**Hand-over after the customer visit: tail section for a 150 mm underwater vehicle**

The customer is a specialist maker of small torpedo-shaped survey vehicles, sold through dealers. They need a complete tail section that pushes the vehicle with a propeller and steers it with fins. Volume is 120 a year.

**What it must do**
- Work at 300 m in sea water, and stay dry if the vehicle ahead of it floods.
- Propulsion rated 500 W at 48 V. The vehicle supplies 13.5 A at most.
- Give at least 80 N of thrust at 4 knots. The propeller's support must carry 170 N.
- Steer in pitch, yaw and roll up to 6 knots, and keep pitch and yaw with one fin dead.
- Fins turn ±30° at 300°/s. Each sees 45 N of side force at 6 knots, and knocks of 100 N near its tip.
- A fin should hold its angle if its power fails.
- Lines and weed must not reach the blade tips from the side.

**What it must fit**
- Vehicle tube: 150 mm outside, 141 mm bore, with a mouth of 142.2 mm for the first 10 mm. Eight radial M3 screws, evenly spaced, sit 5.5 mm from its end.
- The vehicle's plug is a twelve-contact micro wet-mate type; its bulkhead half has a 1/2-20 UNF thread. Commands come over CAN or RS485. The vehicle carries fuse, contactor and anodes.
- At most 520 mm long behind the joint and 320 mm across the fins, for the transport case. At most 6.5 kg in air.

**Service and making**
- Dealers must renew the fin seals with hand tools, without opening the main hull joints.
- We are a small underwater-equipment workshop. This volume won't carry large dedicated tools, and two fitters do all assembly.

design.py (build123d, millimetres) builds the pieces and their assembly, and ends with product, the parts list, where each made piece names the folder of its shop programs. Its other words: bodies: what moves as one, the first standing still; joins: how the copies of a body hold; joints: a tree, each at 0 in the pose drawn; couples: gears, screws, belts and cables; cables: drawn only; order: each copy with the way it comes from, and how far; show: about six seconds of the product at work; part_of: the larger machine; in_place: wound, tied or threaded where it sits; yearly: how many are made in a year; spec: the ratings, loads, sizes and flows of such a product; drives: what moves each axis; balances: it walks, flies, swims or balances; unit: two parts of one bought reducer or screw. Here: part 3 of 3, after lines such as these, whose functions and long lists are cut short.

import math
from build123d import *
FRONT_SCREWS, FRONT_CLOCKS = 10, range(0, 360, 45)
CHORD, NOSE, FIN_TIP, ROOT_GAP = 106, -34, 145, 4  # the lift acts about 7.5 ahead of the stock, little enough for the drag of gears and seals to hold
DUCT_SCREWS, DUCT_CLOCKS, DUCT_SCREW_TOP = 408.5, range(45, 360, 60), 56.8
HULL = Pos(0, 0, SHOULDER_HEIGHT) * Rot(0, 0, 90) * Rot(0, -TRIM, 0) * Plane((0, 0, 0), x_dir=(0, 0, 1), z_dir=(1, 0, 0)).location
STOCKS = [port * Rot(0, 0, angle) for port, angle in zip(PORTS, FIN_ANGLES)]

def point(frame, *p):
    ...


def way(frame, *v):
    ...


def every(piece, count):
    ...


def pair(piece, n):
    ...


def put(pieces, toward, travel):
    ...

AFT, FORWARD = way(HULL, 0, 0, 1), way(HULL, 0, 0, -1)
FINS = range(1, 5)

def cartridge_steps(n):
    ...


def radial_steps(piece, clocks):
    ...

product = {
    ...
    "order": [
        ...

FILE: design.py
        {"group": "thruster", "steps": [
            {"put": ["Thruster housing-1"]},
            {"group": "motor", "steps": [
                {"put": ["Motor carrier-1"]},
                {"group": "rotor", "steps": [  # each bearing is pressed on by its inner ring
                    {"put": ["Rotor shaft-1"]},
                    put(["Rotor bearing outer-2", "Rotor bearing inner-2"], FORWARD, 25), put("Rotor sleeve-1", FORWARD, 20), put("Rotor spacer-2", FORWARD, 20),
                    put(["Rotor bearing outer-1", "Rotor bearing inner-1"], FORWARD, 15), put("Shaft ring-1", FORWARD, 10)]},
                put("@rotor", FORWARD, 140), put("Rotor spacer-1", FORWARD, 80),
                put(["Motor stator-1", "Motor phase socket-1", "Motor Hall socket-1", "Motor rotor-1", "Reducer housing-1", "Reducer output-1"], FORWARD, 90),
                put(every("Reducer screw", 4), AFT, 30), put("Inner magnet-1", AFT, 30)]},
            put("@motor", FORWARD, 140), put(every("Carrier screw", 4), FORWARD, 50),
            {"group": "can", "steps": [{"put": ["Can-1"]}, {"put": every("Can O-ring", 2), "in_place": "opened"}]},
            put("@can", AFT, 60),
            {"put": every("Housing O-ring", 2), "in_place": "opened"}]},
        put("@thruster", AFT, 70), put(every("Tail screw", 6), AFT, 30),
        put("Strut ring-1", AFT, 70), put(every("Can screw", 5), AFT, 30),
        *[step for n in FINS for step in cartridge_steps(n)],
        {"put": every("Cone O-ring", 2), "in_place": "opened"},
        {"group": "barrel", "steps": [{"put": ["Barrel-1"]}, put("Dowel-1", AFT, 15), put(every("Label", 2), way(HULL, 1, 0, 0), 10)]},
        put("@barrel", FORWARD, 30), put(every("Cone screw", 8), AFT, 40),
        {"group": "bulkhead", "steps": [
            {"put": ["Bulkhead-1"]},
            put(["Connector O-ring-1", "Vent O-ring-1"], FORWARD, 30),
            put(["Connector base-1", "Connector body-1", *every("Connector pin", 12)], FORWARD, 45), put("Vent plug-1", FORWARD, 35),
            put("Heat plate-1", AFT, 30), put(every("Heat plate screw", 2), AFT, 30), put("Thermal pad-1", AFT, 30),
            {"group": "driver", "steps": [{"put": ["Thruster driver board-1"]},
                                          put([*every("Link capacitor", 2), "Power socket-1", "Phase socket-1", "Hall socket-1", "Control socket-1"], AFT, 10)]},
            put("@driver", AFT, 30), put(every("Standoff", 4), AFT, 40),
            {"group": "drive", "steps": [{"put": ["Drive board-1"]},
                                         put(["Power socket-2", "Power socket-3", "Signal socket-1", "Control socket-2", *every("Servo socket", 4)], AFT, 10)]},
            put("@drive", AFT, 20), put(every("Board screw", 4), AFT, 30),
            {"put": [*every("Bulkhead O-ring", 2), *every("Vehicle O-ring", 2)], "in_place": "opened"}]},
        put("@bulkhead", FORWARD, 90), *radial_steps("Front screw", FRONT_CLOCKS),
        {"group": "propeller", "steps": [
            {"put": ["Propeller-1"]},
            put("Outer magnet-1", FORWARD, 35), put("Magnet sleeve-1", FORWARD, 35),
            put(["Wet bearing outer-1", "Wet bearing inner-1"], FORWARD, 45), put("Hub circlip-1", FORWARD, 40),
            put(["Front bearing outer-1", "Front bearing inner-1"], FORWARD, 15), put("Front circlip-1", FORWARD, 10),
            {"put": ["Hub cap O-ring-1"], "in_place": "opened"}, put("Hub cap-1", AFT, 20)]},
        put("@propeller", AFT, 60), put("Hub retainer-1", AFT, 15), put("Retainer screw-1", AFT, 25),
        put("Duct-1", AFT, 75), *radial_steps("Duct screw", DUCT_CLOCKS),
        *[step for n, stock in zip(FINS, STOCKS) for step in (put(f"Fin-{n}", way(stock, 0, 0, 1), 40), put(pair("Fin screw", n), way(stock, 0, -1, 0), 20))],
    ],
    "show": [
        {"move": {"propeller": -540}, "seconds": 1, "steady": True},
        {"move": {"propeller": -1260, "fin 1": 25, "fin 2": 30, "fin 3": -30, "fin 4": -30}, "seconds": 1.25, "steady": True},
        {"move": {"propeller": -1980, "fin 1": -28, "fin 2": -20, "fin 3": 20, "fin 4": 20}, "seconds": 1.25, "steady": True},
        {"move": {"propeller": -2700, "fin 1": 25, "fin 2": -20, "fin 3": -30, "fin 4": 20}, "seconds": 1.25, "steady": True},
        {"move": {"propeller": -3240, "fin 1": 0, "fin 2": 0, "fin 3": 0, "fin 4": 0}, "seconds": 1.25, "steady": True},
    ],
    "spec": {"grams": 5900, "volts": 48, "watts": 500, "ip": 68,
             "loads": [{"on": "Propeller-1", "newtons": 170, "way": FORWARD}, *[{"joint": f"fin {n}", "newton_metres": 2} for n in FINS],
                       {"on": "Fin-1", "newtons": 45, "way": way(STOCKS[0], 0, 1, 0), "at": point(STOCKS[0], 0, 0, 105)},  # lift at 6 knots
                       {"on": "Fin-4", "newtons": 100, "way": way(STOCKS[3], 0, 1, 0), "at": point(STOCKS[3], 0, 0, FIN_TIP - 5)}]},  # a knock on the tip
}
